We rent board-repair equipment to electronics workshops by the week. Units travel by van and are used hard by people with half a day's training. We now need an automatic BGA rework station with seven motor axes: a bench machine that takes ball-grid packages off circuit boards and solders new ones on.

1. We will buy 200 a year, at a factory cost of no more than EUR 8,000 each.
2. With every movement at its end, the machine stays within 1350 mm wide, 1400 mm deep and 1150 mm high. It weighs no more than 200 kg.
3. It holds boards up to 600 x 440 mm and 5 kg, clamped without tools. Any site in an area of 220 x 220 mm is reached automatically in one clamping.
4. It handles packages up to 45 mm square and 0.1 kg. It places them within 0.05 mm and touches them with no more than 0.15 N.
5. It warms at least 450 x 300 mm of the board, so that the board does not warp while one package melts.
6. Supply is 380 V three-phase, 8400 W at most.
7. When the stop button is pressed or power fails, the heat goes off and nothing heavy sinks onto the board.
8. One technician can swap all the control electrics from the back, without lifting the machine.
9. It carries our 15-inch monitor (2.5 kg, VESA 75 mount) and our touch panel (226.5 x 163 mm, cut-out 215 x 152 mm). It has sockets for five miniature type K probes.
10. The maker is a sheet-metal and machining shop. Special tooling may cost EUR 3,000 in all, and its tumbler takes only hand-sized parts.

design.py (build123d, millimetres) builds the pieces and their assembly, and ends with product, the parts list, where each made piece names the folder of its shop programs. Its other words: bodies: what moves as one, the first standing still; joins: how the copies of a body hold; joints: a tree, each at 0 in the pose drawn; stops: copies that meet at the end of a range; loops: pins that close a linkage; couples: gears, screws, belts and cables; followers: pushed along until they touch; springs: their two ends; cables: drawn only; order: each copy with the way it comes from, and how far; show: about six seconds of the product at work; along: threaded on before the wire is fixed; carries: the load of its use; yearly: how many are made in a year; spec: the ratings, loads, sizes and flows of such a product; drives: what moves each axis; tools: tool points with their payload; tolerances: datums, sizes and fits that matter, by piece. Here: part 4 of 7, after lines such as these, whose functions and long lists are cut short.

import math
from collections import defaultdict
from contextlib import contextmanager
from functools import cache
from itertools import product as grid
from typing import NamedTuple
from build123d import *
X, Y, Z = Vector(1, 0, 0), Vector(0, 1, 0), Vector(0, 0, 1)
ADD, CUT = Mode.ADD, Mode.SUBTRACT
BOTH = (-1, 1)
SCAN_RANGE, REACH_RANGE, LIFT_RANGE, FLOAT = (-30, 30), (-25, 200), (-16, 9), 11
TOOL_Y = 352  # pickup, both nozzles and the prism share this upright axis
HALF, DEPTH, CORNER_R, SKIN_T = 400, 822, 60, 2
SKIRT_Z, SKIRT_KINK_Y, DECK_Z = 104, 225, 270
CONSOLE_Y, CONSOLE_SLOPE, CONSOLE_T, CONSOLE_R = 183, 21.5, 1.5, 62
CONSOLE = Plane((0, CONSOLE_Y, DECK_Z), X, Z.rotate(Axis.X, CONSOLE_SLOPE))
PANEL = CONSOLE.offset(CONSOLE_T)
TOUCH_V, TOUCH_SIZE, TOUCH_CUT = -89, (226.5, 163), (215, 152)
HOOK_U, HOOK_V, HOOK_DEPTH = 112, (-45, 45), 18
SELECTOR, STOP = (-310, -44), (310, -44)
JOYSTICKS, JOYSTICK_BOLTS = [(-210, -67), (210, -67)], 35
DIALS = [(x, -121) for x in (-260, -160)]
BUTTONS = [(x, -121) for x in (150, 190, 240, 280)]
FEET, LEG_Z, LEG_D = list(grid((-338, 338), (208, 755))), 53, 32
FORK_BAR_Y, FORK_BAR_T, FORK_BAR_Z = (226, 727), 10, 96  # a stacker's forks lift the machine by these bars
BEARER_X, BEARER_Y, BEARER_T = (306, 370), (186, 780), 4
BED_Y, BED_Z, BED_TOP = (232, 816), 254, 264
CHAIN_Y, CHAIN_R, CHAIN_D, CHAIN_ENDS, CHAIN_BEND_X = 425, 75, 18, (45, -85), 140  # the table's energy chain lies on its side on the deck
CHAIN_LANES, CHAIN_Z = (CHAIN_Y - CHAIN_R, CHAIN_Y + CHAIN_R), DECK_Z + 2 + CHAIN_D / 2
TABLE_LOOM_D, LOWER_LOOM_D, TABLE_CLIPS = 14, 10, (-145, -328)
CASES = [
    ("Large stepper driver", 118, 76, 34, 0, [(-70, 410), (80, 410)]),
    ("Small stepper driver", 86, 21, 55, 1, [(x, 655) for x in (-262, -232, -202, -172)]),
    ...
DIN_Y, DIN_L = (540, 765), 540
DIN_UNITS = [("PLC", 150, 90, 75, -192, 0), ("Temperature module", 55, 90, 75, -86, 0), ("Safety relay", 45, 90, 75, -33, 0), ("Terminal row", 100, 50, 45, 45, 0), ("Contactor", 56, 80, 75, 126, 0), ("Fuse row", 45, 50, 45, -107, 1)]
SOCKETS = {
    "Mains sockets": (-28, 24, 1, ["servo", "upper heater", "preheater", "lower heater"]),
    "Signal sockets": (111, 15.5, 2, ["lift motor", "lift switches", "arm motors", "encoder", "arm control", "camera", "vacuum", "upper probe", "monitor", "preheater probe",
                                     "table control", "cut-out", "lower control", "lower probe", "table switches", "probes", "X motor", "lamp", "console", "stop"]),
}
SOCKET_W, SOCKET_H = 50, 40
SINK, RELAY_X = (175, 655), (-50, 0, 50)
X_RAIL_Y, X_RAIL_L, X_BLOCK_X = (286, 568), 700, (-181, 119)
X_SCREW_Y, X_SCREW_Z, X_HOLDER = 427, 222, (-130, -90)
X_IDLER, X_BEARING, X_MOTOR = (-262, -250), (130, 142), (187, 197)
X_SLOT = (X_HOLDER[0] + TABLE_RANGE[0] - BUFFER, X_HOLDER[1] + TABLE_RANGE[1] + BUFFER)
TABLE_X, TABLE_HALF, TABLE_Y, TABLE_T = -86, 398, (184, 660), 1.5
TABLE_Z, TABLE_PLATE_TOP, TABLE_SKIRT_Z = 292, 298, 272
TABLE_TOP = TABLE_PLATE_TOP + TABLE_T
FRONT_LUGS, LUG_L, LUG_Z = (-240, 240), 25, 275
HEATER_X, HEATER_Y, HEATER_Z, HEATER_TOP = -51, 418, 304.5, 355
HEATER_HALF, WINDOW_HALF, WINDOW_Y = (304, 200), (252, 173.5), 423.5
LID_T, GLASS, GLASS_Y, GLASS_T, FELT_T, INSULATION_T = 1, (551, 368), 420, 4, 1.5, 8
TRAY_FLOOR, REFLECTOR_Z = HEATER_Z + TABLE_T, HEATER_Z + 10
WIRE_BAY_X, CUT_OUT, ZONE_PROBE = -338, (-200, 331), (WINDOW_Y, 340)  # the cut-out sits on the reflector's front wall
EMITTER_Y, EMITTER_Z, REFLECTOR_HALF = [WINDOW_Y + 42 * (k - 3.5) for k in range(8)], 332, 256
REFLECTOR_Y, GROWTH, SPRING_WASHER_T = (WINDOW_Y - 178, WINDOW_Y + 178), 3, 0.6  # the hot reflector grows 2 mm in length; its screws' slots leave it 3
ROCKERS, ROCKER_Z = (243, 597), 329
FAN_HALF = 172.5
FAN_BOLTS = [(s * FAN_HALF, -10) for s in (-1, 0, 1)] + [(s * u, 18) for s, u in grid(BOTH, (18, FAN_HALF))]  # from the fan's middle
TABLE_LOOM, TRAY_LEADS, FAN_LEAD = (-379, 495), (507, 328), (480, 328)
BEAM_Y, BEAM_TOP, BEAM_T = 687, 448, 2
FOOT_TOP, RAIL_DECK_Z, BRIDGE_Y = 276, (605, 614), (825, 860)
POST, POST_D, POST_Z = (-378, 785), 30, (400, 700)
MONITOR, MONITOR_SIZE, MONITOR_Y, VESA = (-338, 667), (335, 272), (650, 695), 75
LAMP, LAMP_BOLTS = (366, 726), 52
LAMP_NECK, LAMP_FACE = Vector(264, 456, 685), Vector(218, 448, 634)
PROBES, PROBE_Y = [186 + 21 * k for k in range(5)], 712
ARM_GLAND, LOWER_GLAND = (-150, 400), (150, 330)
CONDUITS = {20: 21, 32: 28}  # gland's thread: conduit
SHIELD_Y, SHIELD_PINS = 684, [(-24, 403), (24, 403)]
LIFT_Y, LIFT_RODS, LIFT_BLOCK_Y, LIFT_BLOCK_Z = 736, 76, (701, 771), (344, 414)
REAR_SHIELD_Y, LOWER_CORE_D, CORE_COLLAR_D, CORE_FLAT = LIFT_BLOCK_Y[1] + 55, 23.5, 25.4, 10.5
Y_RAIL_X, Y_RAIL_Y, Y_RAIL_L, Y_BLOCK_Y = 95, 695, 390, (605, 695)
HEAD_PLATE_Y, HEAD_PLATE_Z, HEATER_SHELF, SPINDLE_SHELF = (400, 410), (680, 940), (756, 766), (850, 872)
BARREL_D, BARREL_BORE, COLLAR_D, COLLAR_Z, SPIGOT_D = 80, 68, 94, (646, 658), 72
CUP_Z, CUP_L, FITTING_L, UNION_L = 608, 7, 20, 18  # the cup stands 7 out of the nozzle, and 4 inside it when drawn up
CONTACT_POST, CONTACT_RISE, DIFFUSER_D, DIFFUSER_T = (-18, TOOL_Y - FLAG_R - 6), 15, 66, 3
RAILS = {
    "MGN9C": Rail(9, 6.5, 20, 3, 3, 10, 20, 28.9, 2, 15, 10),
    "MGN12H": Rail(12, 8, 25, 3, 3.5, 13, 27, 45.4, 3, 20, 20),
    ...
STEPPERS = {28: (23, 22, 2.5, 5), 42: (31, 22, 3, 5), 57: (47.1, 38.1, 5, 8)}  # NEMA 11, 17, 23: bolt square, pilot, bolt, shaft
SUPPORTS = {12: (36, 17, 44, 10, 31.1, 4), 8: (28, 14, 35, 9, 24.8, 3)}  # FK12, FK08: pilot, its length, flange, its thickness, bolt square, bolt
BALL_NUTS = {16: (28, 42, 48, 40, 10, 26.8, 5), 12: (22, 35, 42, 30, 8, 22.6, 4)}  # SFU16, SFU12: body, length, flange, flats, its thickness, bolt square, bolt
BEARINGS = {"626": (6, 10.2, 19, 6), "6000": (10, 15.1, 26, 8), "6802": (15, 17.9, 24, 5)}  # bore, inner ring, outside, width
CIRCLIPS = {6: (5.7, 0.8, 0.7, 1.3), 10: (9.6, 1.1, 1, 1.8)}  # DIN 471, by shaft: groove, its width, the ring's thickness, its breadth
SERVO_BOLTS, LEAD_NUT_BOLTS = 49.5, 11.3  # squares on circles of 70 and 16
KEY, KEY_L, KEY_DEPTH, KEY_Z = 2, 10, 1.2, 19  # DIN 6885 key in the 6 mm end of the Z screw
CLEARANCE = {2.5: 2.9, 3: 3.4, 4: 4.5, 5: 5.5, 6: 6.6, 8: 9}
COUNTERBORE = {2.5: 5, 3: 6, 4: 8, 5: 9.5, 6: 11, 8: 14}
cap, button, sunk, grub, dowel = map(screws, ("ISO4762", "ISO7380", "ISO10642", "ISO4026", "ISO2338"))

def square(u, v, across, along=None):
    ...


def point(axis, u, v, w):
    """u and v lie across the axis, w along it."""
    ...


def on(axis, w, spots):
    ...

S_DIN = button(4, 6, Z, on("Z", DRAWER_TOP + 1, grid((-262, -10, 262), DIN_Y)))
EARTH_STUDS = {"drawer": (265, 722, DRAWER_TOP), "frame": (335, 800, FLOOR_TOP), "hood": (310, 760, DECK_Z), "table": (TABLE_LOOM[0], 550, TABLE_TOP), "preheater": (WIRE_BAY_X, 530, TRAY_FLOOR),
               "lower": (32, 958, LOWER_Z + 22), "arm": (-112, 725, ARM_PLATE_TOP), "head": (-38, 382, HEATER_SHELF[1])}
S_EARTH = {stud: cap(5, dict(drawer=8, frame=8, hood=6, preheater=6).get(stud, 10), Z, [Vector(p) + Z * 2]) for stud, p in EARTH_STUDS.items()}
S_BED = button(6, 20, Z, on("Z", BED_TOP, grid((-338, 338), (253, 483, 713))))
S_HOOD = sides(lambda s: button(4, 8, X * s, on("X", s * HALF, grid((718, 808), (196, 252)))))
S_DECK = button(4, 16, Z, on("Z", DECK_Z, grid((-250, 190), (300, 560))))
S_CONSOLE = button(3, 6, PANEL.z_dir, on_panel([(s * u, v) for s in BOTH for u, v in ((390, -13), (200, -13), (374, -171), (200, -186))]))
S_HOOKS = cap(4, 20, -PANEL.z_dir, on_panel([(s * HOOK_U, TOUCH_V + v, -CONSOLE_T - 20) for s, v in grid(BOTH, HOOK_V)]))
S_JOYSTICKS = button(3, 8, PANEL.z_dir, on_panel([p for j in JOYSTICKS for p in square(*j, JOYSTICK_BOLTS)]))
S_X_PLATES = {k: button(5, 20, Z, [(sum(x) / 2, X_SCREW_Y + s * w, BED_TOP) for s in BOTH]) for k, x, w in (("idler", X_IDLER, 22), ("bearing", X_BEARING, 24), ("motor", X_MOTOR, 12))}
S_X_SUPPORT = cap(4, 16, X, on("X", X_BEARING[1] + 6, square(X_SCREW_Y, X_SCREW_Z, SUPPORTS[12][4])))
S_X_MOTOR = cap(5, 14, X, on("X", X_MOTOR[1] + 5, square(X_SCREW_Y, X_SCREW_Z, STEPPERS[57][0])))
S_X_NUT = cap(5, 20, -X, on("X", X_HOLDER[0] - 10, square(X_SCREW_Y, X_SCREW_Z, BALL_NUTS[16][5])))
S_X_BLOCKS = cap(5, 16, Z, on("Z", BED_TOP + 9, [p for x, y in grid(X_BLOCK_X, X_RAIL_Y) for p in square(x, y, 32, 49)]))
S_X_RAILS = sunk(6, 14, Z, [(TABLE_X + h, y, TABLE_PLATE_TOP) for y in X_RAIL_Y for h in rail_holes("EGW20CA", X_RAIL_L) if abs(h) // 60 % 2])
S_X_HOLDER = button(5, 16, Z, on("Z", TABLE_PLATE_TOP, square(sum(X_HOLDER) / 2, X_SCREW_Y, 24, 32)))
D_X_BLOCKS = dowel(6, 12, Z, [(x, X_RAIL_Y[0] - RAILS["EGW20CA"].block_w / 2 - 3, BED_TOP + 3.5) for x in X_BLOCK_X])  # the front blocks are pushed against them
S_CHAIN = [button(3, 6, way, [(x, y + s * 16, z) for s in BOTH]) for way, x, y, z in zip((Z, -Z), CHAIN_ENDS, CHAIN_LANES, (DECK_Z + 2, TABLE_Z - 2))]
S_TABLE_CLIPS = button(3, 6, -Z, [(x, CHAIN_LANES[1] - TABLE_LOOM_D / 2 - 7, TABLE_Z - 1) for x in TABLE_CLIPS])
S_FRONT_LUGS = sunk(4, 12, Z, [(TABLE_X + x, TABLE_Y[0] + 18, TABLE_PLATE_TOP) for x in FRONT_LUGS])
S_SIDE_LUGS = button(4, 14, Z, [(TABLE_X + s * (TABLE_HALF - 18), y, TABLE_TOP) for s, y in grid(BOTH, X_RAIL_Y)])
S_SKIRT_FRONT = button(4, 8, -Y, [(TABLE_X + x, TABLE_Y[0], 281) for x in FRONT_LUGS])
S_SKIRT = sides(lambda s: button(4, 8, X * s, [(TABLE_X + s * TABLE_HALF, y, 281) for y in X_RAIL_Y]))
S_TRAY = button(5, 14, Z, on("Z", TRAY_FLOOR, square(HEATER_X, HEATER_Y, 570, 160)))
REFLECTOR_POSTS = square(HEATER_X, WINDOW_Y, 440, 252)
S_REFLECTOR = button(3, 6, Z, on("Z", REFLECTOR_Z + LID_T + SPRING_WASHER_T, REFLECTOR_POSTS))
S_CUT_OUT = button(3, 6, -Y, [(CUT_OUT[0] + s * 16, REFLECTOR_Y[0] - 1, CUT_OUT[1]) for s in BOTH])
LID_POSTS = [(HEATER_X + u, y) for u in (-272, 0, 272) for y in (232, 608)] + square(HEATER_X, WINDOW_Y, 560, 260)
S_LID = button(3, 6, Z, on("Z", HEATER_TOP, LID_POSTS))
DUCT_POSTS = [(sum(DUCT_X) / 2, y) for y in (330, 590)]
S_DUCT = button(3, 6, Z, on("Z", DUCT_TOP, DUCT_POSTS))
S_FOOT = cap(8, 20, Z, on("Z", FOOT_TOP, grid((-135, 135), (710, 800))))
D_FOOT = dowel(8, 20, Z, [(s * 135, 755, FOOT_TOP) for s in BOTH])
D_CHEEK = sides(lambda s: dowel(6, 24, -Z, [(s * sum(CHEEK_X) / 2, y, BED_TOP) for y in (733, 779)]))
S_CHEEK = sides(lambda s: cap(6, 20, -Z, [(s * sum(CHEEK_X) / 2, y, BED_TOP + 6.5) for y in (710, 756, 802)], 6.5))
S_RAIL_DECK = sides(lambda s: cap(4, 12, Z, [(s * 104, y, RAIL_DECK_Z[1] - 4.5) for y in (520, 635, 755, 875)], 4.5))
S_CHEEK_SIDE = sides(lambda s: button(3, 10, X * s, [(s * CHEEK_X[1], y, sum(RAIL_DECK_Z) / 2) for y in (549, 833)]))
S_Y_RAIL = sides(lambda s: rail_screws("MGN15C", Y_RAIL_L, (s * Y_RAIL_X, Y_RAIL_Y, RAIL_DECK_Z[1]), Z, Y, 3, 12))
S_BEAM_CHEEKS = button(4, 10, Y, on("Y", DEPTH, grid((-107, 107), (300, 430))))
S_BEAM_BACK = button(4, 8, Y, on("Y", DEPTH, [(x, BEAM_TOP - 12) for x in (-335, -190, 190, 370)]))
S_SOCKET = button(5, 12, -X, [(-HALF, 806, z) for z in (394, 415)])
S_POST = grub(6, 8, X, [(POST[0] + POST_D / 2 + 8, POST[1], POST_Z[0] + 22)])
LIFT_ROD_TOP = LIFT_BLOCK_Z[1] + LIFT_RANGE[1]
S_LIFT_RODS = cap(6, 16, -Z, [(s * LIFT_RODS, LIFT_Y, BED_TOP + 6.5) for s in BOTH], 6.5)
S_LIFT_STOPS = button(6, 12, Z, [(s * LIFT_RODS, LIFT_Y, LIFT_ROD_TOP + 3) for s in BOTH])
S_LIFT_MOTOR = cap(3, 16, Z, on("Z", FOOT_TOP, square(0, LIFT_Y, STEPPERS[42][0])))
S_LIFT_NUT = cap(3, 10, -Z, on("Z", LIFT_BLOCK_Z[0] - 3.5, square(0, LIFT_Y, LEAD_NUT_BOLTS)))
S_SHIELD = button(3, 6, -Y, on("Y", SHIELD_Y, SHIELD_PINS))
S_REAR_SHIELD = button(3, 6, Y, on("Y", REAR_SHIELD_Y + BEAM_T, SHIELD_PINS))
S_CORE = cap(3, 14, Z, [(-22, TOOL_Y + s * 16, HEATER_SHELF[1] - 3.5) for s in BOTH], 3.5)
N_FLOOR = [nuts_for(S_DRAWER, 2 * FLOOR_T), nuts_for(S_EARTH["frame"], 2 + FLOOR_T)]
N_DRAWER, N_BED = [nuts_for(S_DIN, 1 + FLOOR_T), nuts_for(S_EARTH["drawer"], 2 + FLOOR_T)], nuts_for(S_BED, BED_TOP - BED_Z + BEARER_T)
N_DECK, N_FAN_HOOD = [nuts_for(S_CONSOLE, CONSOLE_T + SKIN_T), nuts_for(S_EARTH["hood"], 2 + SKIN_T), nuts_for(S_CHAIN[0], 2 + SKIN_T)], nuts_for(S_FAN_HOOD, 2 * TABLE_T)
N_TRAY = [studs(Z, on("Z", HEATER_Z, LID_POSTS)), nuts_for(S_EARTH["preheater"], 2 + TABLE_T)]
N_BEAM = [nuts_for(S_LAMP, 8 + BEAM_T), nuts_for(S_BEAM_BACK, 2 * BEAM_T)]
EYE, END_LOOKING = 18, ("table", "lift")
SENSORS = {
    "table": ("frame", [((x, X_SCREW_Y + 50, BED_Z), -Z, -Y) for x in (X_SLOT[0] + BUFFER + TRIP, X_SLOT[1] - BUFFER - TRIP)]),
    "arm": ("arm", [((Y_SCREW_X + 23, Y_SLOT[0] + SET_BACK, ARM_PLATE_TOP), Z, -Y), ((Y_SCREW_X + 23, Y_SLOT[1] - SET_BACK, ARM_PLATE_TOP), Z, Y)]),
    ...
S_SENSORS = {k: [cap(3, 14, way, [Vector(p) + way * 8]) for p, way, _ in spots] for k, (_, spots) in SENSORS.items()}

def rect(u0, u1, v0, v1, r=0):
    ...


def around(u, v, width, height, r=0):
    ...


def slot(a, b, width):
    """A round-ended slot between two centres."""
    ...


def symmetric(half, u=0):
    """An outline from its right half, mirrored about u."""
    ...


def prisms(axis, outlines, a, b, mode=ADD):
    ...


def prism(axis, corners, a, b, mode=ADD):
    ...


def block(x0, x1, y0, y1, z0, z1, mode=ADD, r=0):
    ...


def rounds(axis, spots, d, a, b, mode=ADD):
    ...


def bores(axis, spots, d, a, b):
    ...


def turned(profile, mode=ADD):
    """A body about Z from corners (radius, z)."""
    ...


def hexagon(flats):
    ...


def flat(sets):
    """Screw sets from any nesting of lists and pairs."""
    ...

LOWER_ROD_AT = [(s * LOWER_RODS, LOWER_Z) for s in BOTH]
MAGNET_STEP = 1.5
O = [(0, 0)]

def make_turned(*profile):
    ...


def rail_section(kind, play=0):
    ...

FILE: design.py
@cache
def make_rail_block(kind):
    rail = RAILS[kind]
    half, holes = rail.block_l / 2, square(0, 0, rail.along, rail.across)
    with BuildPart() as carriage:
        if rail.seat:
            block(-half, half, -rail.block_w / 2, rail.block_w / 2, rail.gap, rail.total)
            bores("Z", holes, 3, rail.total - 4.2, rail.total)
        else:
            block(-half, half, -19.5, 19.5, rail.gap, rail.total - 1)
            block(-24, 24, -rail.block_w / 2, rail.block_w / 2, rail.total - 9, rail.total)
            bores("Z", holes, CLEARANCE[5], 0, rail.total)
        prism("X", rail_section(kind, 0.04), -half, half, CUT)
    return carriage.part


@cache
def make_stepper(size, length):
    """Its face on z = 0; the plug is at the back."""
    bolts, pilot, bolt, shaft_d = STEPPERS[size]
    half, cut = size / 2, 10 if size == 57 else size / 14
    corner = [(half - cut, -half), (half - cut, cut - half), (half, cut - half)] if size == 57 else [(half - cut, -half), (half, cut - half)]
    with BuildPart() as motor:
        prism("Z", symmetric(corner + [(u, -v) for u, v in corner[::-1]]), -length, 0)
        rounds("Z", O, pilot, 0, 1.6)
        block(-8, 8, -3, 3, -length - 4, -length)
        if size == 57:
            block(-half, half, -half, half, -5, 0, r=4)
        bores("Z", square(0, 0, bolts), bolt + 0.2 * (size == 57), -5 if size == 57 else -5.5, 0)
        bores("Z", O, 8.1 if size > 28 else shaft_d + 0.1, 6 - length, 2)
    return motor.part


@cache
def make_motor_shaft(d, inside, outside, flat=0):
    """A motor's shaft or its own lead screw, from inside the case; a flat takes the set screw."""
    with BuildPart() as spindle:
        rounds("Z", O, d, -inside, outside)
        if flat:
            block(d / 2 - flat, d, -d, d, 4, outside, CUT)
    return spindle.part


@cache
def make_servo():
    """60 mm frame, with brake and encoder."""
    corner = [(19, -30), (19, -19), (30, -19)]
    with BuildPart() as servo:
        block(-30, 30, -30, 30, -6, 0, r=4)
        prism("Z", symmetric(corner + [(u, -v) for u, v in corner[::-1]]), -80, -6)
        rounds("Z", O, 54, -98, -80)
        rounds("Z", O, 50, 0, 3)
        block(30, 42, -12, 12, -70, -35)
        bores("Z", square(0, 0, SERVO_BOLTS), 5.5, -6, 0)
        bores("Z", O, 14.1, -60, 3)
    return servo.part

@cache
def make_ball_screw(d, span, keyed=False):
    """z = 0 is the seat of its fixed support, and the idler plate lies span below. For a pulley its end has a keyway, and a flat for the set screw."""
    # The ball track is left off; the far journal is ground k5 for its bearing and drawn at its nominal size
    journal, drive, idler, far_l = (12, 10, "6000", 10) if d == 16 else (8, 6, "626", 8)
    _, pilot, _, flange, _, _ = SUPPORTS[journal]
    far, _, _, idler_w = BEARINGS[idler]
    groove, groove_w, _, _ = CIRCLIPS[far]
    with BuildPart() as screw:
        turned([(0, -span - far_l), (far / 2, -span - far_l), (far / 2, -span), (far / 2 + 1.5, -span), (far / 2 + 1.5, 1 - span), (d / 2, 2 - span), (d / 2, -pilot), (journal / 2, -pilot), (journal / 2, flange + 7), (drive / 2, flange + 7), (drive / 2, flange + 22), (0, flange + 22)])
        turned(rect(groove / 2, far, -span - idler_w - groove_w, -span - idler_w), CUT)  # for a DIN 471 circlip
        if keyed:
            block(-drive, KEY_DEPTH - drive / 2, -KEY / 2, KEY / 2, KEY_Z, KEY_Z + KEY_L, CUT)
            block(drive / 2 - 0.5, drive, -drive, drive, flange + 8, flange + 13, CUT)
    return screw.part


@cache
def make_circlip(d):
    """DIN 471, as it sits in its groove, against the outer flank; z = 0 is the inner one."""
    groove, groove_w, t, breadth = CIRCLIPS[d]
    with BuildPart() as clip:
        turned(rect(groove / 2, groove / 2 + breadth, groove_w - t, groove_w))
        block(0, d, -t / 2, t / 2, 0, groove_w, CUT)
    return clip.part


@cache
def make_ball_nut(d):
    body, length, flange, flats, t, bolts, bolt = BALL_NUTS[d]
    with BuildPart() as nut:
        rounds("Z", O, flange, 0, t)
        block(-flange, flange, -flats / 2, flats / 2, 0, t, Mode.INTERSECT)
        rounds("Z", O, body, t - length, 0)
        bores("Z", square(0, 0, bolts), CLEARANCE[bolt], 0, t)
        bores("Z", O, d + 0.1, -length, length)
    return nut.part


@cache
def make_support(journal):
    """Housing of a flanged unit with an angular-contact pair."""
    pilot, pilot_l, flange, t, bolts, bolt = SUPPORTS[journal]
    with BuildPart() as housing:
        block(-flange / 2, flange / 2, -flange / 2, flange / 2, 0, t, r=2)
        rounds("Z", O, pilot, -pilot_l, 0)
        bores("Z", O, journal + 8.1, -pilot_l, t)
        bores("Z", O, journal + 12.1, 3.95 - pilot_l, t - 4.95)
        bores("Z", square(0, 0, bolts), CLEARANCE[bolt], 0, t)
        bores("Z", square(0, 0, bolts), COUNTERBORE[bolt], t - 4, t)
    return housing.part


def make_support_core(journal):
    """Its inner rings, collars and lock nut."""
    _, pilot_l, _, t, _, _ = SUPPORTS[journal]
    r = journal / 2
    return make_turned((r, -pilot_l), (r + 4, -pilot_l), (r + 4, 4 - pilot_l), (r + 6, 4 - pilot_l), (r + 6, t - 5), (r + 4, t - 5), (r + 4, t + 7), (r, t + 7))


@cache
def make_lead_nut():
    with BuildPart() as nut:
        turned([(4.03, -1.5), (5.1, -1.5), (5.1, 0), (11, 0), (11, 3.5), (5.1, 3.5), (5.1, 13.5), (4.03, 13.5)])
        bores("Z", square(0, 0, LEAD_NUT_BOLTS), CLEARANCE[3], 0, 3.5)
    return nut.part


@cache
def make_coupling(outside, screw_d):
    """A slit clamp coupling, from the screw's end to an 8 mm motor shaft."""
    # Its two clamp screws are not drawn
    with BuildPart() as coupling:
        turned([(screw_d / 2, 0), (outside / 2, 0), (outside / 2, 25), (4, 25), (4, 13.5), (screw_d / 2, 13.5)])
        for z0, z1 in ((0, 8), (17, 25)):
            block(0, outside, -0.5, 0.5, z0, z1, CUT)
        for s, z in zip((1, -1, 1, -1), (8, 10.7, 13.6, 16.3)):
            block(-s * 3, s * outside, -outside, outside, z, z + 0.7, CUT)
    return coupling.part


class Pulley(NamedTuple):
    teeth: int
    pitch: float
    bore: float
    hub: float
    hub_l: float
    width: float
    screw: int
    keyed: bool = False

    @property
    def r(self):
        return round(self.teeth * self.pitch / math.tau - self.pitch / 8, 2)


PULLEYS = {
    "Z screw pulley": Pulley(30, 3, 6, 24, 5.5, 9, 8, True), "Servo pulley": Pulley(30, 3, 14, 26, 10, 9, 6),
    "Spindle pulley": Pulley(60, 2, 15, 40, 7, 7, 14), "Turn motor pulley": Pulley(20, 2, 5, 16, 6, 7, 6),
}


@cache
def make_pulley(name):
    """Hub first, then the teeth between two flanges."""
    p = PULLEYS[name]
    low, high, rim = p.hub_l + 1, p.hub_l + 1 + p.width, p.r + 2
    with BuildPart() as pulley:
        turned([(p.bore / 2, 0), (p.bore / 2 + 1.3, 0), (p.bore / 2 + 1.3, 0.5), (p.hub / 2, 0.5), (p.hub / 2, p.hub_l), (rim, p.hub_l), (rim, low), (p.r, low), (p.r, high), (rim, high), (rim, high + 1), (p.bore / 2, high + 1)])
        bores("Z", [tuple((X * (p.r - 0.15 * p.pitch)).rotate(Axis.Z, 360 * k / p.teeth))[:2] for k in range(p.teeth)], 0.55 * p.pitch, low, high)
        bores("X", [(0, p.hub_l / 2 + 0.25)], 3, 0, p.hub)
        if p.keyed:
            block(-p.bore / 2 - 1, 0, -KEY / 2, KEY / 2, 0, high + 1, CUT)
    return pulley.part


@cache
def make_belt(first, second, distance, width, t):
    """Round a pulley at the origin and one at x = distance."""
    with BuildSketch() as band:
        for grow, mode in ((t, ADD), (0.01, CUT)):
            a, b = PULLEYS[first].r + grow, PULLEYS[second].r + grow
            lean = (a - b) / distance
            rise = math.sqrt(1 - lean ** 2)
            with BuildLine():
                ends = [(a * lean, s * a * rise) for s in BOTH], [(distance + b * lean, s * b * rise) for s in BOTH]
                ThreePointArc(ends[0][0], (-a, 0), ends[0][1])
                ThreePointArc(ends[1][0], (distance + b, 0), ends[1][1])
                Line(ends[0][0], ends[1][0])
                Line(ends[0][1], ends[1][1])
            make_face(mode=mode)
    with BuildPart() as belt:
        extrude(band.sketch, width)
    return belt.part


@cache
def make_sensor():
    """An 8 mm square proximity switch. Its two crossed holes let it lie on any side."""
    with BuildPart() as switch:
        block(-4, EYE + 4, -4, 4, 0, 8)
        bores("Z", O, 3.3, 0, 8)
        bores("Y", [(0, 4)], 3.3, -4, 4)
    return switch.part


def ears(length, width):
    block(-length / 2 - 12, length / 2 + 12, -min(width / 2, 10), min(width / 2, 10), 0, 2)
    bores("Z", [(s * (length / 2 + 6), 0) for s in BOTH], 3.5, 0, 2)


@cache
def make_case(name):
    """An electrical or pneumatic unit with two feet, and its terminals in a step."""
    _, length, width, height, _, _ = next(c for c in CASES if c[0] == name)
    with BuildPart() as case:
        if name == "Vacuum pump":
            block(-length / 2, -8, -width / 2, width / 2, 0, height, r=6)
            block(-8, length / 2, -10, 10, 0, 12)
            rounds("X", [(0, 26)], 36, -8, length / 2)
            rounds("Y", [(-24, z) for z in (20, 44)], 6, width / 2, width / 2 + 10)
        else:
            block(-length / 2, length / 2, -width / 2, width / 2, 0, height)
            block(-length / 2 + 6, length / 2 - 6, width / 2 - 8, width / 2, height - 8, height, CUT)
            bores("Z", [(x, width / 2 - 4) for x in range(-int(length / 2) + 12, int(length / 2) - 10, 10)], 4, height - 12, height)
        ears(length, width)
    return case.part


@cache
def make_din_rail():
    """Top-hat rail 35 x 7.5."""
    with BuildPart() as rail:
        prism("X", symmetric([(13.5, 0), (13.5, 6.5), (17.5, 6.5), (17.5, 7.5), (12.5, 7.5), (12.5, 1)]), -DIN_L / 2, DIN_L / 2)
        bores("Z", [(p.X, 0) for p in S_DIN.at[::2]], 4.5, 0, 1)
    return rail.part


DIN_FOOT = [(17.55, 7.5), (17.55, 6.45), (17, 6.45), (17.8, 4), (19.5, 4), (19.5, 7.5)]  # snaps over the rail's lips


@cache
def make_din_unit(name):
    _, length, width, height, _, _ = next(u for u in DIN_UNITS if u[0] == name)
    w, shoulder = width / 2, 0.65 * height
    with BuildPart() as unit:
        prism("X", symmetric([*DIN_FOOT, (w, 7.5), (w, shoulder), (w / 2, shoulder), (w / 2, height)]), -length / 2, length / 2)
        bores("Z", list(grid(range(-int(length / 2) + 6, int(length / 2) - 4, 11), (-0.75 * w, 0.75 * w))), 5, shoulder - 5, shoulder)
    return unit.part


def socket_spots(name):
    _, pitch, rows, leads = SOCKETS[name]
    return [(pitch * (k // rows - (len(leads) / rows - 1) / 2), 20 * (k % rows - (rows - 1) / 2)) for k in range(len(leads))]


@cache
def make_sockets(name):
    """Keyed multi-pole sockets on top; the drawer's wires are screwed in at the front."""
    pitch, spots = SOCKETS[name][1], socket_spots(name)
    half = spots[-1][0] + pitch / 2 + 1.5
    with BuildPart() as row:
        prism("X", symmetric([*DIN_FOOT, (SOCKET_W / 2, 7.5), (SOCKET_W / 2, SOCKET_H)]), -half, half)
        prisms("Z", [around(*p, 0.8 * pitch, 14) for p in spots], SOCKET_H - 3, SOCKET_H, CUT)
    return row.part


@cache
def make_relay_sink():
    with BuildPart() as sink:
        block(-75, 75, -35, 35, 0, 40)
        prisms("Y", [rect(x - 3, x + 3, 3, 31) for x in range(-68, 69, 8)], -35, 35, CUT)
        bores("Z", list(grid(RELAY_X, (-24, 24))), 4, 32.5, 40)
        ears(150, 70)
    return sink.part


@cache
def make_relay():
    with BuildPart() as relay:
        block(-22.5, 22.5, -29, 29, 0, 23)
        prisms("Z", [around(0, s * 26, 10, 14) for s in BOTH], 4, 23, CUT)
        bores("Z", [(0, s * 24) for s in BOTH], 4.5, 0, 4)
        bores("Z", square(0, 0, 28, 44), 8, 18, 23)
    return relay.part


@cache
def make_breaker():
    with BuildPart() as breaker:
        block(-36, 36, -40, 40, -50, 0)
        block(-50, 50, -10, 10, -6, 0)
        block(-36, 36, -22.5, 22.5, 0, 12)
        block(-32, 32, 2, 10, 12, 22)
        bores("Z", [(s * 44, 0) for s in BOTH], 4, -6, 0)
    return breaker.part


@cache
def make_axial_fan(size, t, bolts, bolt):
    with BuildPart() as fan:
        block(-size / 2, size / 2, -size / 2, size / 2, 0, t, r=4)
        bores("Z", O, size - 4, 0, t)
        rounds("Z", O, 0.4 * size, 0, t)
        with PolarLocations(size / 4, 7):
            with Locations((0, 0, t / 2)):
                Box(size / 2 - 2, 0.9 * t, 1, rotation=(55, 0, 0))
        bores("Z", square(0, 0, bolts), bolt, 0, t)
    return fan.part


@cache
def make_blower():
    """Blows down through z = 0."""
    with BuildPart() as blower:
        rounds("Y", [(-22, 37)], 64, -15, 15)
        block(-10, 10.5, -15, 15, 0, 37)
        prism("Z", slot((0, -22), (0, 22), 10), 0, 3)
        rounds("Z", O, 34, 0, 3)
        bores("Y", [(-22, 37)], 42, -15, 10)
        rounds("Y", [(-22, 37)], 24, -8, 10)
        bores("Z", O, 16, 0, 30)
        bores("Z", [(0, s * 22) for s in BOTH], 3.4, 0, 3)
    return blower.part


@cache
def make_cross_fan():
    """Along Y; it blows through its face at x = 0."""
    half = FAN_HALF
    with BuildPart() as fan:
        block(-48, 0, -half - 8, half + 8, -24, 24)
        prisms("Z", [rect(-44, 0, a, b) for a, b in ((12 - half, -21), (-15, 15), (21, half - 12))], 2, 22, CUT)
        block(-48, -20, 12 - half, half - 50, -20, 2, CUT)
        rounds("Y", [(-25, 0)], 32, -half, half)
        bores("X", FAN_BOLTS, 3, -8, 0)
    return fan.part


def make_emitter():
    """A quartz tube with ceramic ends."""
    cap_z, end = REFLECTOR_HALF - 8, REFLECTOR_HALF + 14
    return make_turned((0, -end), (7, -end), (7, -cap_z), (6, -cap_z), (6, cap_z), (7, cap_z), (7, REFLECTOR_HALF), (9, REFLECTOR_HALF), (9, REFLECTOR_HALF + 3), (7, REFLECTOR_HALF + 3), (7, end), (0, end))


@cache
def make_thermal_cut_out():
    """A bimetal disc in a ceramic body, with a flange and two tabs."""
    with BuildPart() as cut_out:
        prism("Z", slot((0, -16), (0, 16), 8), 0, 1)
        rounds("Z", O, 20, 0, 14)
        prisms("Z", [around(0, s * 7, 6.3, 0.8) for s in BOTH], 14, 20)
        bores("Z", [(0, s * 16) for s in BOTH], CLEARANCE[3], 0, 1)
    return cut_out.part


def make_magnet():
    return make_turned((0, 0), (2.25, 0), (2.25, MAGNET_STEP), (3, MAGNET_STEP), (3, 10.5), (0, 10.5))


def make_zone_thermocouple():
    return make_turned((0, -100), (1.5, -100), (1.5, -8), (3, -8), (3, 0), (5.5, 0), (5.5, 4), (2.5, 4), (2.5, 10), (0, 10))


@cache
def make_loom_clip(d):
    """A P-clip round a loom, with its tab along X."""
    r = d / 2
    with BuildPart() as clip:
        rounds("Z", O, d + 2, -5, 5)
        block(0, r + 12, r, r + 1, -5, 5)
        bores("Z", O, d, -5, 5)
        bores("Y", [(r + 7, 0)], CLEARANCE[3], r, r + 1)
    return clip.part


CORE_D, CORE_Z, CORE_POSTS = 61, COLLAR_Z[1] + 4 + DIFFUSER_T, [(p.X, p.Y - TOOL_Y) for p in S_CORE.at]


@cache
def make_upper_core():
    """Resistance wire in a ceramic honeycomb, with a way for the pickup."""
    top = HEATER_SHELF[0] - CORE_Z
    with BuildPart() as core:
        rounds("Z", O, CORE_D, 4, 78)
        with PolarLocations(14, 6):
            Hole(4.5)
        with PolarLocations(24, 10, start_angle=18):
            Hole(3.5)
        bores("Z", O, 8, 0, top)
        rounds("Z", CORE_POSTS, 7, 78, top)
        bores("Z", CORE_POSTS, 3, top - 9, top)
    return core.part


@cache
def make_lower_core():
    """Its collar lies between the heater tube's end and the nozzle."""
    with BuildPart() as core:
        rounds("Z", O, LOWER_CORE_D, 0, 100)
        rounds("Z", O, CORE_COLLAR_D, -2, 0)
        block(CORE_FLAT, CORE_COLLAR_D, -CORE_COLLAR_D, CORE_COLLAR_D, -2, 100, CUT)
        with PolarLocations(7, 6, start_angle=30):
            Hole(2.4)
        Hole(2.4)
    return core.part


@cache
def make_camera():
    """A zoom block camera that looks along -Y."""
    with BuildPart() as camera:
        block(-25, 25, 0, 95, -25, 25)
        rounds("Y", O, 36, -4, 0)
        bores("Y", O, 28, -4, -1)
        bores("X", [(26, 0), (41, 0)], 3, -25, -18.5)
    return camera.part


@cache
def make_gland(m):
    """A quick-fit conduit gland with a thread of 1.5 pitch."""
    r, bore, cuff = m / 2, 3 * m / 8, CONDUITS[m] / 2 + 4.5
    with BuildPart() as gland:
        turned([(bore, -9), (r, -9), (r, 0), (cuff, 0), (cuff, 25), (cuff - 2.5, 25), (cuff - 2.5, 28), (cuff + 0.5, 28), (cuff + 0.5, 31), (cuff - 4.3, 31), (cuff - 4.3, 8), (bore, 8)])
        with PolarLocations(cuff, 6), Locations((0, 0, 14)):
            Box(3, 7, 14, mode=CUT)
    return gland.part


@cache
def make_cable_gland(m, cable_d):
    """Its cap nut squeezes a sleeve on the cable."""
    with BuildPart() as gland:
        turned([(0, -8), (m / 2, -8), (m / 2, 6), (m / 2 + 2.5, 6), (m / 2 + 2.5, m + 3), (m / 2 - 0.5, m + 9), (0, m + 9)])
        prism("Z", hexagon(m + 4), 0, 4)
        bores("Z", O, cable_d, -8, m + 9)
    return gland.part


@cache
def make_touch_panel():
    (wide, high), (cut_w, cut_h) = TOUCH_SIZE, TOUCH_CUT
    with BuildPart() as panel:
        prism("Z", around(0, 0, wide, high, 4), 0, 6)
        chamfer(panel.faces().sort_by(Axis.Z)[-1].edges(), 2.5)
        prism("Z", around(0, 0, 156, 88), 4, 6, CUT)
        prism("Z", around(0, 0, cut_w - 1, cut_h - 1, 2), -30, 0)
        prisms("Z", [around(s * cut_w / 2, v, 9, 8.2) for s, v in grid(BOTH, HOOK_V)], -HOOK_DEPTH, 3.1 - HOOK_DEPTH, CUT)
    return panel.part


@cache
def make_mounting_hook():
    """Its tab lies in a slot of the touchscreen, and its screw presses on the console."""
    with BuildPart() as hook:
        prism("Y", [(-8.8, 0), (4.5, 0), (4.5, 7), (-5, 7), (-5, 3), (-8.8, 3)], -4, 4)
        bores("Z", O, 4, 0, 7)
    return hook.part


def make_panel_switch(d, bezel, height, depth):
    return make_turned((0, -depth), (d / 2 - 0.8, -depth), (d / 2 - 0.8, -12), (d / 2, -12), (d / 2, 0), (bezel / 2, 0), (bezel / 2, height - 1), (bezel / 2 - 1.5, height), (0, height))


def make_push_button():
    return make_turned((0, -28), (7.2, -28), (7.2, -12), (8, -12), (8, 0), (10, 0), (9, 2), (6.5, 2), (6.5, 0.8), (5.8, 0.8), (5.8, 2.6, 0.8), (0, 2.6))


@cache
def make_selector_handle():
    with BuildPart() as handle:
        rounds("Z", O, 24, 11, 14)
        prism("X", [(-13, 14), (13, 14), (12, 28, 4), (-12, 28, 4)], -3.5, 3.5)
    return handle.part


def make_stop_head():
    return make_turned((0, 13), (16.5, 13), (16.5, 20), (20, 22), (20, 30, 2), (15, 34), (0, 35))


def make_dial_knob():
    return make_turned((0, 12), (6.5, 12), (6, 26, 1), (0, 26))


@cache
def make_joystick():
    with BuildPart() as stick:
        block(-22, 22, -22, 22, -40, -CONSOLE_T, r=3)
        turned([(0, -2), (10.5, -2), (10.5, 2), (4, 8), (2.5, 8), (2.5, 18), (6, 18), (9.5, 23), (9.5, 52, 6), (0, 52)])
        bores("Z", square(0, 0, JOYSTICK_BOLTS), 3, -9, 0)
    return stick.part


@cache
def make_probe_socket():
    with BuildPart() as socket:
        block(-8.5, 8.5, -7, 7, 0, 2.5)
        prism("Y", symmetric([(6.5, -20), (6.5, -6), (7.1, -BEAM_T - 0.05), (6.5, -BEAM_T - 0.05), (6.5, 0)]), -4, 4)
        prisms("Z", [around(s * 4, 0, 3, 1) for s in BOTH], -8, 2.5, CUT)
    return socket.part


@cache
def make_rocker():
    with BuildPart() as switch:
        block(-10.5, 10.5, -7.5, 7.5, 0, 2)
        block(-9.5, 9.5, -6.35, 6.35, -11, 0)
        block(-3.9, 3.9, -2.4, 2.4, -17.1, -11)
        prism("Y", [(-8.3, 2), (8.3, 2), (8.3, 5.1), (-8.3, 3.1)], -5, 5)
    return switch.part


MONITOR_DEPTH, SCREEN = MONITOR_Y[1] - MONITOR_Y[0], (302, 230)


@cache
def make_monitor():
    """Its back on z = 0, with VESA 75 holes."""
    with BuildPart() as case:
        prism("Z", around(0, 0, *MONITOR_SIZE, 10), 20, MONITOR_DEPTH)
        fillet(case.faces().sort_by(Axis.Z)[-1].edges(), 4)
        prism("Z", around(0, 0, 270, 210, 20), 0, 20)
        prism("Z", around(0, 2, *SCREEN), MONITOR_DEPTH - 5, MONITOR_DEPTH, CUT)
        chamfer(case.faces().sort_by(Axis.Z)[-1].inner_wires()[0].edges(), 3)
        prisms("Z", [around(x, -MONITOR_SIZE[1] / 2, 9, 3) for x in range(52, 125, 18)], 30, 36)  # its five keys
        bores("Z", square(0, 0, VESA), 4, 0, 8)
    return case.part


@cache
def make_lamp_base():
    with BuildPart() as base:
        block(-33, 33, -33, 33, 0, 17, r=2)
        turned([(0, 17), (32, 17), (30, 45, 16), (12, 45), (12, 48), (0, 48)])
        block(-33, -25, -4, 4, 0, 4, CUT)  # notch for a lead laid on top
        bores("Z", square(0, 0, LAMP_BOLTS + 4), 17, 8, 48)
        bores("Z", square(0, 0, LAMP_BOLTS), 4.5, 0, 8)
        bores("Z", O, 10, 0, 44)
    return base.part


LAMP_AXIS = (LAMP_FACE - LAMP_NECK).normalized()


@cache
def make_lamp_neck():
    spots = [(*LAMP, BEAM_TOP + 48), (371, 724, 560), (382, 706, 640), (393, 658, 710), (384, 578, 749), (336, 500, 740), LAMP_NECK]
    path = Edge.make_spline([Vector(p) for p in spots], tangents=[Z, LAMP_AXIS])
    count = round(path.length / 6)
    stations = [k / (2 * count) for k in range(2 * count + 1)]
    ribs = [Wire.make_circle(10 if k % 2 else 8.5, Plane(path @ t, x_dir=(path % t).cross(X).cross(path % t), z_dir=path % t)) for k, t in enumerate(stations)]
    with BuildPart() as neck:
        add(Solid.make_loft(ribs, ruled=True))
    return neck.part


def make_lamp_barrel():
    return make_turned((0, 0), (26, 0), (26, 8), (23, 8), (23, 49), (27, 49), (27, 69), (25, 69), (25, 64), (0, 64))


@cache
def make_lamp_fins():
    with BuildPart() as fins:
        turned(rect(23, 27, 8, 49))
        with PolarLocations(27, 30, start_angle=6), Locations((0, 0, 28.5)):
            Box(4, 2, 41, mode=CUT)
    return fins.part


@cache
def make_lamp_lens():
    with BuildPart() as lens:
        rounds("Z", O, 49.8, 64, 67)
        with PolarLocations(14, 6), Locations((0, 0, 67)):
            Cone(3, 6.5, 2, align=(Align.CENTER, Align.CENTER, Align.MAX), mode=CUT)
    return lens.part


def make_lamp_button():
    return make_turned((0, 0), (8, 0), (8, 2), (4.5, 2), (4.5, 7, 1.5), (0, 7))


def make_tube_fitting():
    return make_turned((2, 0), (6, 0), (6, FITTING_L), (3, FITTING_L), (3, FITTING_L / 2), (2, FITTING_L / 2))


def make_rotary_union():
    return make_turned((3, 0), (6, 0), (6, 6), (7, 6), (7, UNION_L - 4), (3.5, UNION_L - 4), (3.5, UNION_L), (1.25, UNION_L), (1.25, 5), (3, 5))


def make_suction_cup():
    return make_turned((4.5, 0), (5, 0), (3.3, 4), (3.3, 12), (1.8, 12), (1.8, CUP_L), (1.2, CUP_L), (1.2, 3.5))


# ---------------------------------------------------------------- where each copy goes, and in which order

PLACES, BODIES, JOINS, ORDER = defaultdict(list), defaultdict(list), [], []
BENCH = [ORDER]
HERE = Location()


def seat(origin, way=Z, along=None):
    """A place with the piece's Z along the way, and its X along the other direction."""
    along = along if along is not None else Y if abs(Vector(way).X) > 0.9 else X
    return Plane(Vector(origin), x_dir=along, z_dir=way).location


def turned_about(x, y):
    return Pos(x, y) * Rot(0, 0, 180) * Pos(-x, -y)


def copy(name, body, place=HERE):
    PLACES[name].append(place)
    BODIES[body].append(label := f"{name}-{len(PLACES[name])}")
    return label


def put(copies, way=Z, travel=50, **more):
    BENCH[-1].append({"put": copies, **(more if "path" in more or "in_place" in more else {"from": list(way), "travel": travel, **more})})


def fit(name, body, way, travel, *places, join=None, **more):
    """Puts copies of one piece in one step; join is (copy, kind)."""
    copies = [copy(name, body, place) for place in places or [HERE]]
    put(copies, way, travel, **more)
    JOINS.extend([c, *join] for c in copies if join)
    return copies[0]


def unit(way, travel, *parts):
    """The parts of one bought unit, each (name, body, place)."""
    put(copies := [copy(*p) for p in parts], way, travel)
    return copies


def fasten(body, *sets, **more):
    for s in flat(sets):
        fit(s.name, body, s.way, s.length + s.sink + 3, *[seat(p, -s.way if s.kind == "ISO2338" else s.way) for p in s.at], **more)


@contextmanager
def group(name, way=Z, travel=50, **more):
    """What is built on the bench first, and then put in as one."""
    BENCH.append([])
    yield
    steps = BENCH.pop()
    BENCH[-1].append({"group": name, "steps": steps})
    put(["@" + name], way, travel, **more)


def guide(rail, name, kind, rail_body, block_body, origin, way, along, spots):
    """A profile rail with its blocks; spots are their distances from its middle."""
    return unit(way, 45, (rail, rail_body, seat(origin, way, along)), *[(name, block_body, seat(Vector(origin) + along * d, way, along)) for d in spots])


def fasten_rail(body, rail_screws, blocks, along, clear):
    """The blocks are pushed along for the screws under them."""
    free = [p for p in rail_screws.at if all(abs((p - PLACES[b.rpartition("-")[0]][int(b.rpartition("-")[2]) - 1].position).dot(along)) > 34 for b in blocks)]
    fasten(body, rail_screws._replace(at=free))
    fasten(body, rail_screws._replace(at=[p for p in rail_screws.at if p not in free]), aside={b: list(along * clear) for b in blocks})


def clinch(body, sheet, *sets):
    """Pressed in before the sheet is coated."""
    for s in flat(sets):
        fit(f"Clinch nut M{s.d}", body, -s.way, 3, *[seat(p, -s.way) for p in s.at], join=(sheet, "press"))


def buffers(body, plate, ends, name="Buffer"):
    return [fit(name, body, way, 8, seat(p, -way), join=(plate, "glue")) for p, way in ends]


def sensors(axis):
    body, spots = SENSORS[axis]
    for (p, way, lie), screw in zip(spots, S_SENSORS[axis]):
        fit("End proximity switch" if axis in END_LOOKING else "Proximity switch", body, way, 12, seat(p, way, lie))
        fasten(body, screw)


def bearing(size, inner_body, outer_body, place, way, travel=25):
    return unit(way, travel, (f"Bearing {size} inner ring", inner_body, place), (f"Bearing {size} outer ring", outer_body, place))


def floating_bearing(size, screw, inner_body, outer_body, place, way):
    """The far end of a ball screw: the inner ring is pressed up to the shoulder and kept by a circlip; the outer ring is free to slide in its plate."""
    bore, _, _, width = BEARINGS[size]
    inner, _ = bearing(size, inner_body, outer_body, place, way)
    joined("press", screw, inner)
    fit(f"Circlip {bore}", inner_body, way, 10, place * Pos(0, 0, width))


def gland(body, origin, way, t, m=20):
    fit({20: "Conduit gland", 32: "Large conduit gland"}.get(m, f"Cable gland M{m}"), body, way, 15, seat(origin, way))
    fit("Gland nut" if m == 20 else f"Gland nut M{m}", body, -way, 10, seat(Vector(origin) - way * (t + 5), way))


def pulley(name, body, origin, way, along, comes, flat=0, kind=grub):
    p = PULLEYS[name]
    fit(name, body, comes, 30, seat(origin, way, along))
    fasten(body, kind(3, p.screw, along, [Vector(origin) + way * (p.hub_l / 2 + 0.25) + along * (p.bore / 2 - flat + p.screw)]))


def earth(body, stud=None):
    """The coat is masked under the toothed washer."""
    stud = stud or body
    fit("Toothed washer", body, Z, 10, Pos(*EARTH_STUDS[stud]))
    fit("Earth tag", body, Z, 10, Pos(*EARTH_STUDS[stud]) * Pos(Z))
    fasten(body, S_EARTH[stud])


def joined(kind, first, *others):
    JOINS.extend([other, first, kind] for other in others)


# Screws on the moving bodies and all set screws go in with thread locker, which is not drawn

# Chassis: MIG-welded on the floor plate; then the feet
fit("Floor", "frame", Z, 10)
fit("Bearer", "frame", Z, 140, HERE, turned_about(0, sum(BEARER_Y) / 2), join=("Floor-1", "weld"))
fit("Hood bracket", "frame", Z, 150, HERE, turned_about(0, 763), join=("Floor-1", "weld"))
for k, place in enumerate((HERE, Pos(-2 * BEARER_X[0], 0))):
    fit("Drawer keeper", "frame", X * (2 * k - 1), 40, place, join=(f"Bearer-{k + 1}", "weld"))
fit("Leg", "frame", -Z, 10, *[Pos(*f, LEG_Z) for f in FEET], join=("Floor-1", "weld"))
fit("Fork bar", "frame", -Z, 20, HERE, Pos(0, FORK_BAR_Y[1] - FORK_BAR_Y[0]), join=("Floor-1", "weld"))
clinch("frame", "Floor-1", N_FLOOR)
for k, s in enumerate(BOTH[::-1]):
    clinch("frame", f"Bearer-{k + 1}", N_BED._replace(at=[p for p in N_BED.at if p.X * s > 0]))
for k, spot in enumerate(FEET):
    with group(f"foot {k + 1}", -Z, 45):
        unit(Z, 10, ("Foot pad", "frame", Pos(*spot)), ("Foot stud", "frame", Pos(*spot)))
        fit("Lock nut", "frame", Z, 55, Pos(*spot, LEG_Z - 14.8))
earth("frame")

# Bed with the table's drive under it
X_SEAT, X_FACE = seat((X_BEARING[1], X_SCREW_Y, X_SCREW_Z), X), seat((X_MOTOR[1], X_SCREW_Y, X_SCREW_Z), -X)
with group("bed", Z, 100):
    fit("Bed", "frame", Z, 10)
    fasten("frame", D_X_BLOCKS, join=("Bed-1", "press"))
    X_STOPS = buffers("frame", "Bed-1", [((x, X_SCREW_Y, BED_Z + 5), -X * s) for x, s in zip(X_SLOT, BOTH)])
    fit("X bearing plate", "frame", -Z, 20)
    fasten("frame", S_X_PLATES["bearing"])
    unit(X, 25, ("FK12 support", "frame", X_SEAT), ("FK12 core", "x screw", X_SEAT))
    fasten("frame", S_X_SUPPORT)
    with group("x screw", path=[[-55, 0, 0], [0, 0, -110]]):
        unit(Z, 10, ("X ball screw", "x screw", X_SEAT), ("X ball nut", "table", seat((X_HOLDER[0], X_SCREW_Y, X_SCREW_Z), -X)))
        fit("X nut holder", "table", X, 320)
        fasten("table", S_X_NUT)
        floating_bearing("6000", "X ball screw-1", "x screw", "frame", seat((X_IDLER[1], X_SCREW_Y, X_SCREW_Z), -X), -X)
    fit("X idler plate", "frame", -X, 20)
    fasten("frame", S_X_PLATES["idler"])
    joined("clamp", fit("X coupling", "x screw", X, 20, X_SEAT * Pos(0, 0, 19)), "X ball screw-1", "X motor shaft-1")
    fit("X motor plate", "frame", -Z, 70)
    fasten("frame", S_X_PLATES["motor"])
    unit(X, 30, ("X motor", "frame", X_FACE), ("X motor shaft", "x screw", X_FACE))
    fasten("frame", S_X_MOTOR)
    sensors("table")
fasten("frame", S_BED)

# Hood: skin and deck, TIG-welded and ground flush; then the console
fit("Deck spacer", "frame", Z, 10, *[Pos(p.X, p.Y, BED_TOP) for p in S_DECK.at])
buffers("frame", "Bed-1", [((s * 360, 244, BED_TOP), Z) for s in BOTH], "Deck pad")
with group("hood", Z, 200):
    fit("Skin", "frame", Z, 10)
    fit("Deck", "frame", Z, 20, join=("Skin-1", "weld"))
    clinch("frame", "Deck-1", N_DECK)
fasten("frame", S_HOOD)
earth("frame", "hood")
fit("Chain end", "frame", Z, 10, Pos(CHAIN_ENDS[0], CHAIN_LANES[0], DECK_Z))
fasten("frame", S_CHAIN[0])
UP = PANEL.z_dir


def panel(spot, z=0):
    return PANEL.location * Pos(*spot, z)


with group("console", UP, 70):
    fit("Console plate", "frame", UP, 10, CONSOLE.location)
    unit(UP, 40, ("Touch panel", "frame", panel((0, TOUCH_V))), ("Touch display", "frame", panel((0, TOUCH_V), 4)))
    for s in BOTH:
        fit("Mounting hook", "frame", X * s, 20, *[panel((s * HOOK_U, TOUCH_V + v), -HOOK_DEPTH) * Rot(0, 0, 90 - 90 * s) for v in HOOK_V])
    fasten("frame", S_HOOKS)
    unit(UP, 50, ("Selector", "frame", panel(SELECTOR)), ("Selector handle", "frame", panel(SELECTOR) * Rot(0, 0, -25)))
    unit(UP, 50, ("Stop button", "frame", panel(STOP)), ("Stop button head", "frame", panel(STOP)))
    for spot in DIALS:
        unit(UP, 35, ("Light dial", "frame", panel(spot)), ("Light dial knob", "frame", panel(spot)))
    fit("Push button", "frame", UP, 35, *map(panel, BUTTONS))
    fit("Panel nut M22", "frame", -UP, 50, *[panel(p, -CONSOLE_T - 5) for p in (SELECTOR, STOP)])
    fit("Panel nut M16", "frame", -UP, 35, *[panel(p, -CONSOLE_T - 3) for p in DIALS + BUTTONS])
    fit("Joystick", "frame", -UP, 60, *map(panel, JOYSTICKS))
    fasten("frame", S_JOYSTICKS)
fasten("frame", S_CONSOLE)

# Column with the lift inside and the arm's rails on top
LIFT_FACE, LIFT_LOW = Pos(0, LIFT_Y, BED_TOP), LIFT_BLOCK_Z[0] + LIFT_RANGE[0]

with group("column", Z, 70):
    fit("Column foot", "frame", Z, 10)
    unit(-Z, 100, ("Lift motor", "frame", LIFT_FACE), ("Lift lead screw", "lift screw", LIFT_FACE))
    fit("Lift rod", "frame", Z, 20, *[Pos(s * LIFT_RODS, LIFT_Y, FOOT_TOP) for s in BOTH])
    fasten("frame", S_LIFT_MOTOR, S_LIFT_RODS)
    fit("Lift stop sleeve", "frame", Z, 160, *[Pos(s * LIFT_RODS, LIFT_Y, FOOT_TOP) for s in BOTH])
    with group("lift", Z, 110):
        fit("Lift block", "lift", Z, 10)
        fit("Long ball bush", "lift", -Z, 80, *[Pos(s * LIFT_RODS, LIFT_Y, LIFT_BLOCK_Z[0]) for s in BOTH], join=("Lift block-1", "press"))
        fit("Long ball bush", "lift", -Y, 80, *[seat(p, Y) for p in on("Y", LIFT_BLOCK_Y[0], LOWER_ROD_AT)], join=("Lift block-1", "press"))
        fit("Lift nut", "lift", -Z, 10, seat((0, LIFT_Y, LIFT_BLOCK_Z[0]), -Z))
        fasten("lift", S_LIFT_NUT)
    fit("Lift stop washer", "frame", Z, 10, *[Pos(s * LIFT_RODS, LIFT_Y, LIFT_ROD_TOP) for s in BOTH])
    fasten("frame", S_LIFT_STOPS)
    fit("Left cheek", "frame", -X, 40)
    fit("Right cheek", "frame", X, 40)
    fasten("frame", D_CHEEK[-1], join=("Left cheek-1", "press"))
    fasten("frame", D_CHEEK[1], join=("Right cheek-1", "press"))
    fasten("frame", S_CHEEK)
    sensors("lift")
    fit("Rail deck", "frame", Z, 40)
    fasten("frame", S_RAIL_DECK, S_CHEEK_SIDE)
    for s in BOTH:
        guide("Y rail", "Y block", "MGN15C", "frame", "arm", (s * Y_RAIL_X, Y_RAIL_Y, RAIL_DECK_Z[1]), Z, Y, [y - Y_RAIL_Y for y in Y_BLOCK_Y])
    fasten("frame", S_Y_RAIL)
fasten("frame", D_FOOT, join=("Bed-1", "press"))
fasten("frame", S_FOOT)

# Beam, slid over the column from the front; its ends are TIG-welded
with group("beam", -Y, 170):
    fit("Beam cover", "frame", Z, 10)
    clinch("frame", "Beam cover-1", N_BEAM)
    fit("Left beam end", "frame", -X, 20, join=("Beam cover-1", "weld"))
    fit("Right beam end", "frame", X, 20, join=("Beam cover-1", "weld"))
    fit("Post socket", "frame", -Z, 190)
    fit("Monitor post", "frame", Z, 60, Pos(*POST, POST_Z[0]))
    fasten("frame", S_SOCKET, S_POST)
    fit("Probe socket", "frame", Z, 30, *[Pos(x, PROBE_Y, BEAM_TOP) for x in PROBES], join=("Beam cover-1", "snap"))
with group("beam back", Y, 30):
    fit("Beam back", "frame", Y, 10)
    gland("frame", point("Y", *ARM_GLAND, DEPTH), Y, BEAM_T, 32)
    gland("frame", point("Y", *LOWER_GLAND, DEPTH), Y, BEAM_T, 16)
fasten("frame", S_BEAM_CHEEKS, S_BEAM_BACK, S_DECK)
fit("Standoff 15", "lift", -Y, 30, *[seat(p, -Y) for p in on("Y", LIFT_BLOCK_Y[0], SHIELD_PINS)])
fit("Shield", "lift", -Y, 20)
fit("Standoff 55", "lift", Y, 70, *[seat(p, Y) for p in on("Y", LIFT_BLOCK_Y[1], SHIELD_PINS)])
fit("Rear shield", "lift", Y, 20)
fasten("lift", S_SHIELD, S_REAR_SHIELD)

# Table, preheater and fan
for y in X_RAIL_Y:
    put([copy("X rail", "table", seat((TABLE_X, y, TABLE_Z), -Z)), *[copy("X block", "frame", seat((x, y, TABLE_Z), -Z)) for x in X_BLOCK_X]], Z, 45)
with group("table plate", Z, 40):
    fit("Table plate", "table", Z, 10)
    fit("Table lug", "table", -Z, 20, *[Pos(TABLE_X + x, TABLE_Y[0] + TABLE_T, LUG_Z) * Rot(0, 0, 90) for x in FRONT_LUGS])
    fit("Chain end", "table", -Z, 10, seat((CHAIN_ENDS[1], CHAIN_LANES[1], TABLE_Z), -Z))
    fit("Table loom clip", "table", -Z, 10, *[seat((x, CHAIN_LANES[1], TABLE_Z - TABLE_LOOM_D / 2 - 1), -X, -Y) for x in TABLE_CLIPS])
    fasten("table", S_FRONT_LUGS, S_CHAIN[1], S_TABLE_CLIPS)
fasten("table", S_X_RAILS)
fit(S_X_BLOCKS.name, "frame", Z, 50, *[seat(p, Z) for p in S_X_BLOCKS.at])  # through the table plate: the front blocks against their dowels; the rear ones and the nut holder float in their holes until the table runs freely
fasten("table", S_X_HOLDER)
for s in BOTH:
    fit("Table lug", "table", X * s, 40, *[Pos(TABLE_X + s * (TABLE_HALF - TABLE_T), y, LUG_Z) * Rot(0, 0, 90 + 90 * s) for y in X_RAIL_Y])
fit("Table cover", "table", Z, 40)
fasten("table", S_SIDE_LUGS, S_SKIRT, S_SKIRT_FRONT)
earth("table")
fit("Tray spacer", "table", Z, 10, *[Pos(p.X, p.Y, TABLE_TOP) for p in S_TRAY.at])
with group("preheater", Z, 40):
    fit("Heater tray", "table", Z, 10)
    clinch("table", "Heater tray-1", N_TRAY)
    fit("Clinch standoff", "table", -Z, 12, *[Pos(*p, HEATER_Z) for p in REFLECTOR_POSTS], join=("Heater tray-1", "press"))
    earth("table", "preheater")
    fit("Insulation", "table", Z, 60, Pos(HEATER_X, WINDOW_Y, TRAY_FLOOR))
    with group("emitters", Z, 60):
        fit("Reflector", "table", Z, 10)
        fit("Zone thermocouple", "table", -X, 105, seat((HEATER_X - REFLECTOR_HALF, *ZONE_PROBE), -X))
        fit("Probe nut", "table", X, 105, seat((HEATER_X - REFLECTOR_HALF + LID_T, *ZONE_PROBE), X))
        fit("Thermal cut-out", "table", -Y, 10, seat(point("Y", *CUT_OUT, REFLECTOR_Y[0]), -Y, Z))
        fasten("table", S_CUT_OUT)
        fit("Nut M3", "table", Y, 10, *[seat(p + Y * (1 + LID_T), Y) for p in S_CUT_OUT.at])
        for y in EMITTER_Y:  # collar and clip hold each emitter at the right wall; its left end slides in the other
            clip = fit("Emitter clip", "table", -X, 20, seat((HEATER_X + REFLECTOR_HALF - LID_T, y, EMITTER_Z), -X))
            fit("Infrared emitter", "table", X, 550, seat((HEATER_X, y, EMITTER_Z), X), join=(clip, "clamp"))
    fit("Spring washer", "table", Z, 10, *[Pos(*p, REFLECTOR_Z + LID_T) for p in REFLECTOR_POSTS])
    fasten("table", S_REFLECTOR)
    fit("Standoff 48", "table", Z, 55, *[Pos(*p, TRAY_FLOOR) for p in LID_POSTS])
    fit("Tray grommet", "table", -X, 12, seat((HEATER_X - HEATER_HALF[0] + LID_T + 0.3, *TRAY_LEADS), X), join=("Heater tray-1", "snap"))
    fit("Rocker switch", "table", X, 25, *[seat((HEATER_X + HEATER_HALF[0] - LID_T - 0.3, y, ROCKER_Z), X, Z) for y in ROCKERS], join=("Heater tray-1", "snap"))
fasten("table", S_TRAY)
fit("Glass pad", "table", Z, 20, *[Pos(HEATER_X + s * (REFLECTOR_HALF + 7), WINDOW_Y, HEATER_TOP - LID_T - GLASS_T - FELT_T) for s in BOTH], join=("Reflector-1", "glue"))  # with ceramic cement
joined("rests", "Glass pad-1", fit("Preheater glass", "table", Z, 20, Pos(HEATER_X, GLASS_Y, HEATER_TOP - LID_T - GLASS_T)))
joined("rests", "Glass pad-2", "Preheater glass-1")  # the lid presses it into the felt, and the posts keep it from straying
fit("Heater lid", "table", Z, 20)
fasten("table", S_LID)
fit("Standoff 55", "table", Z, 20, *[Pos(*p, TABLE_TOP) for p in DUCT_POSTS])
fit("Duct", "table", Z, 70)
fasten("table", S_DUCT)
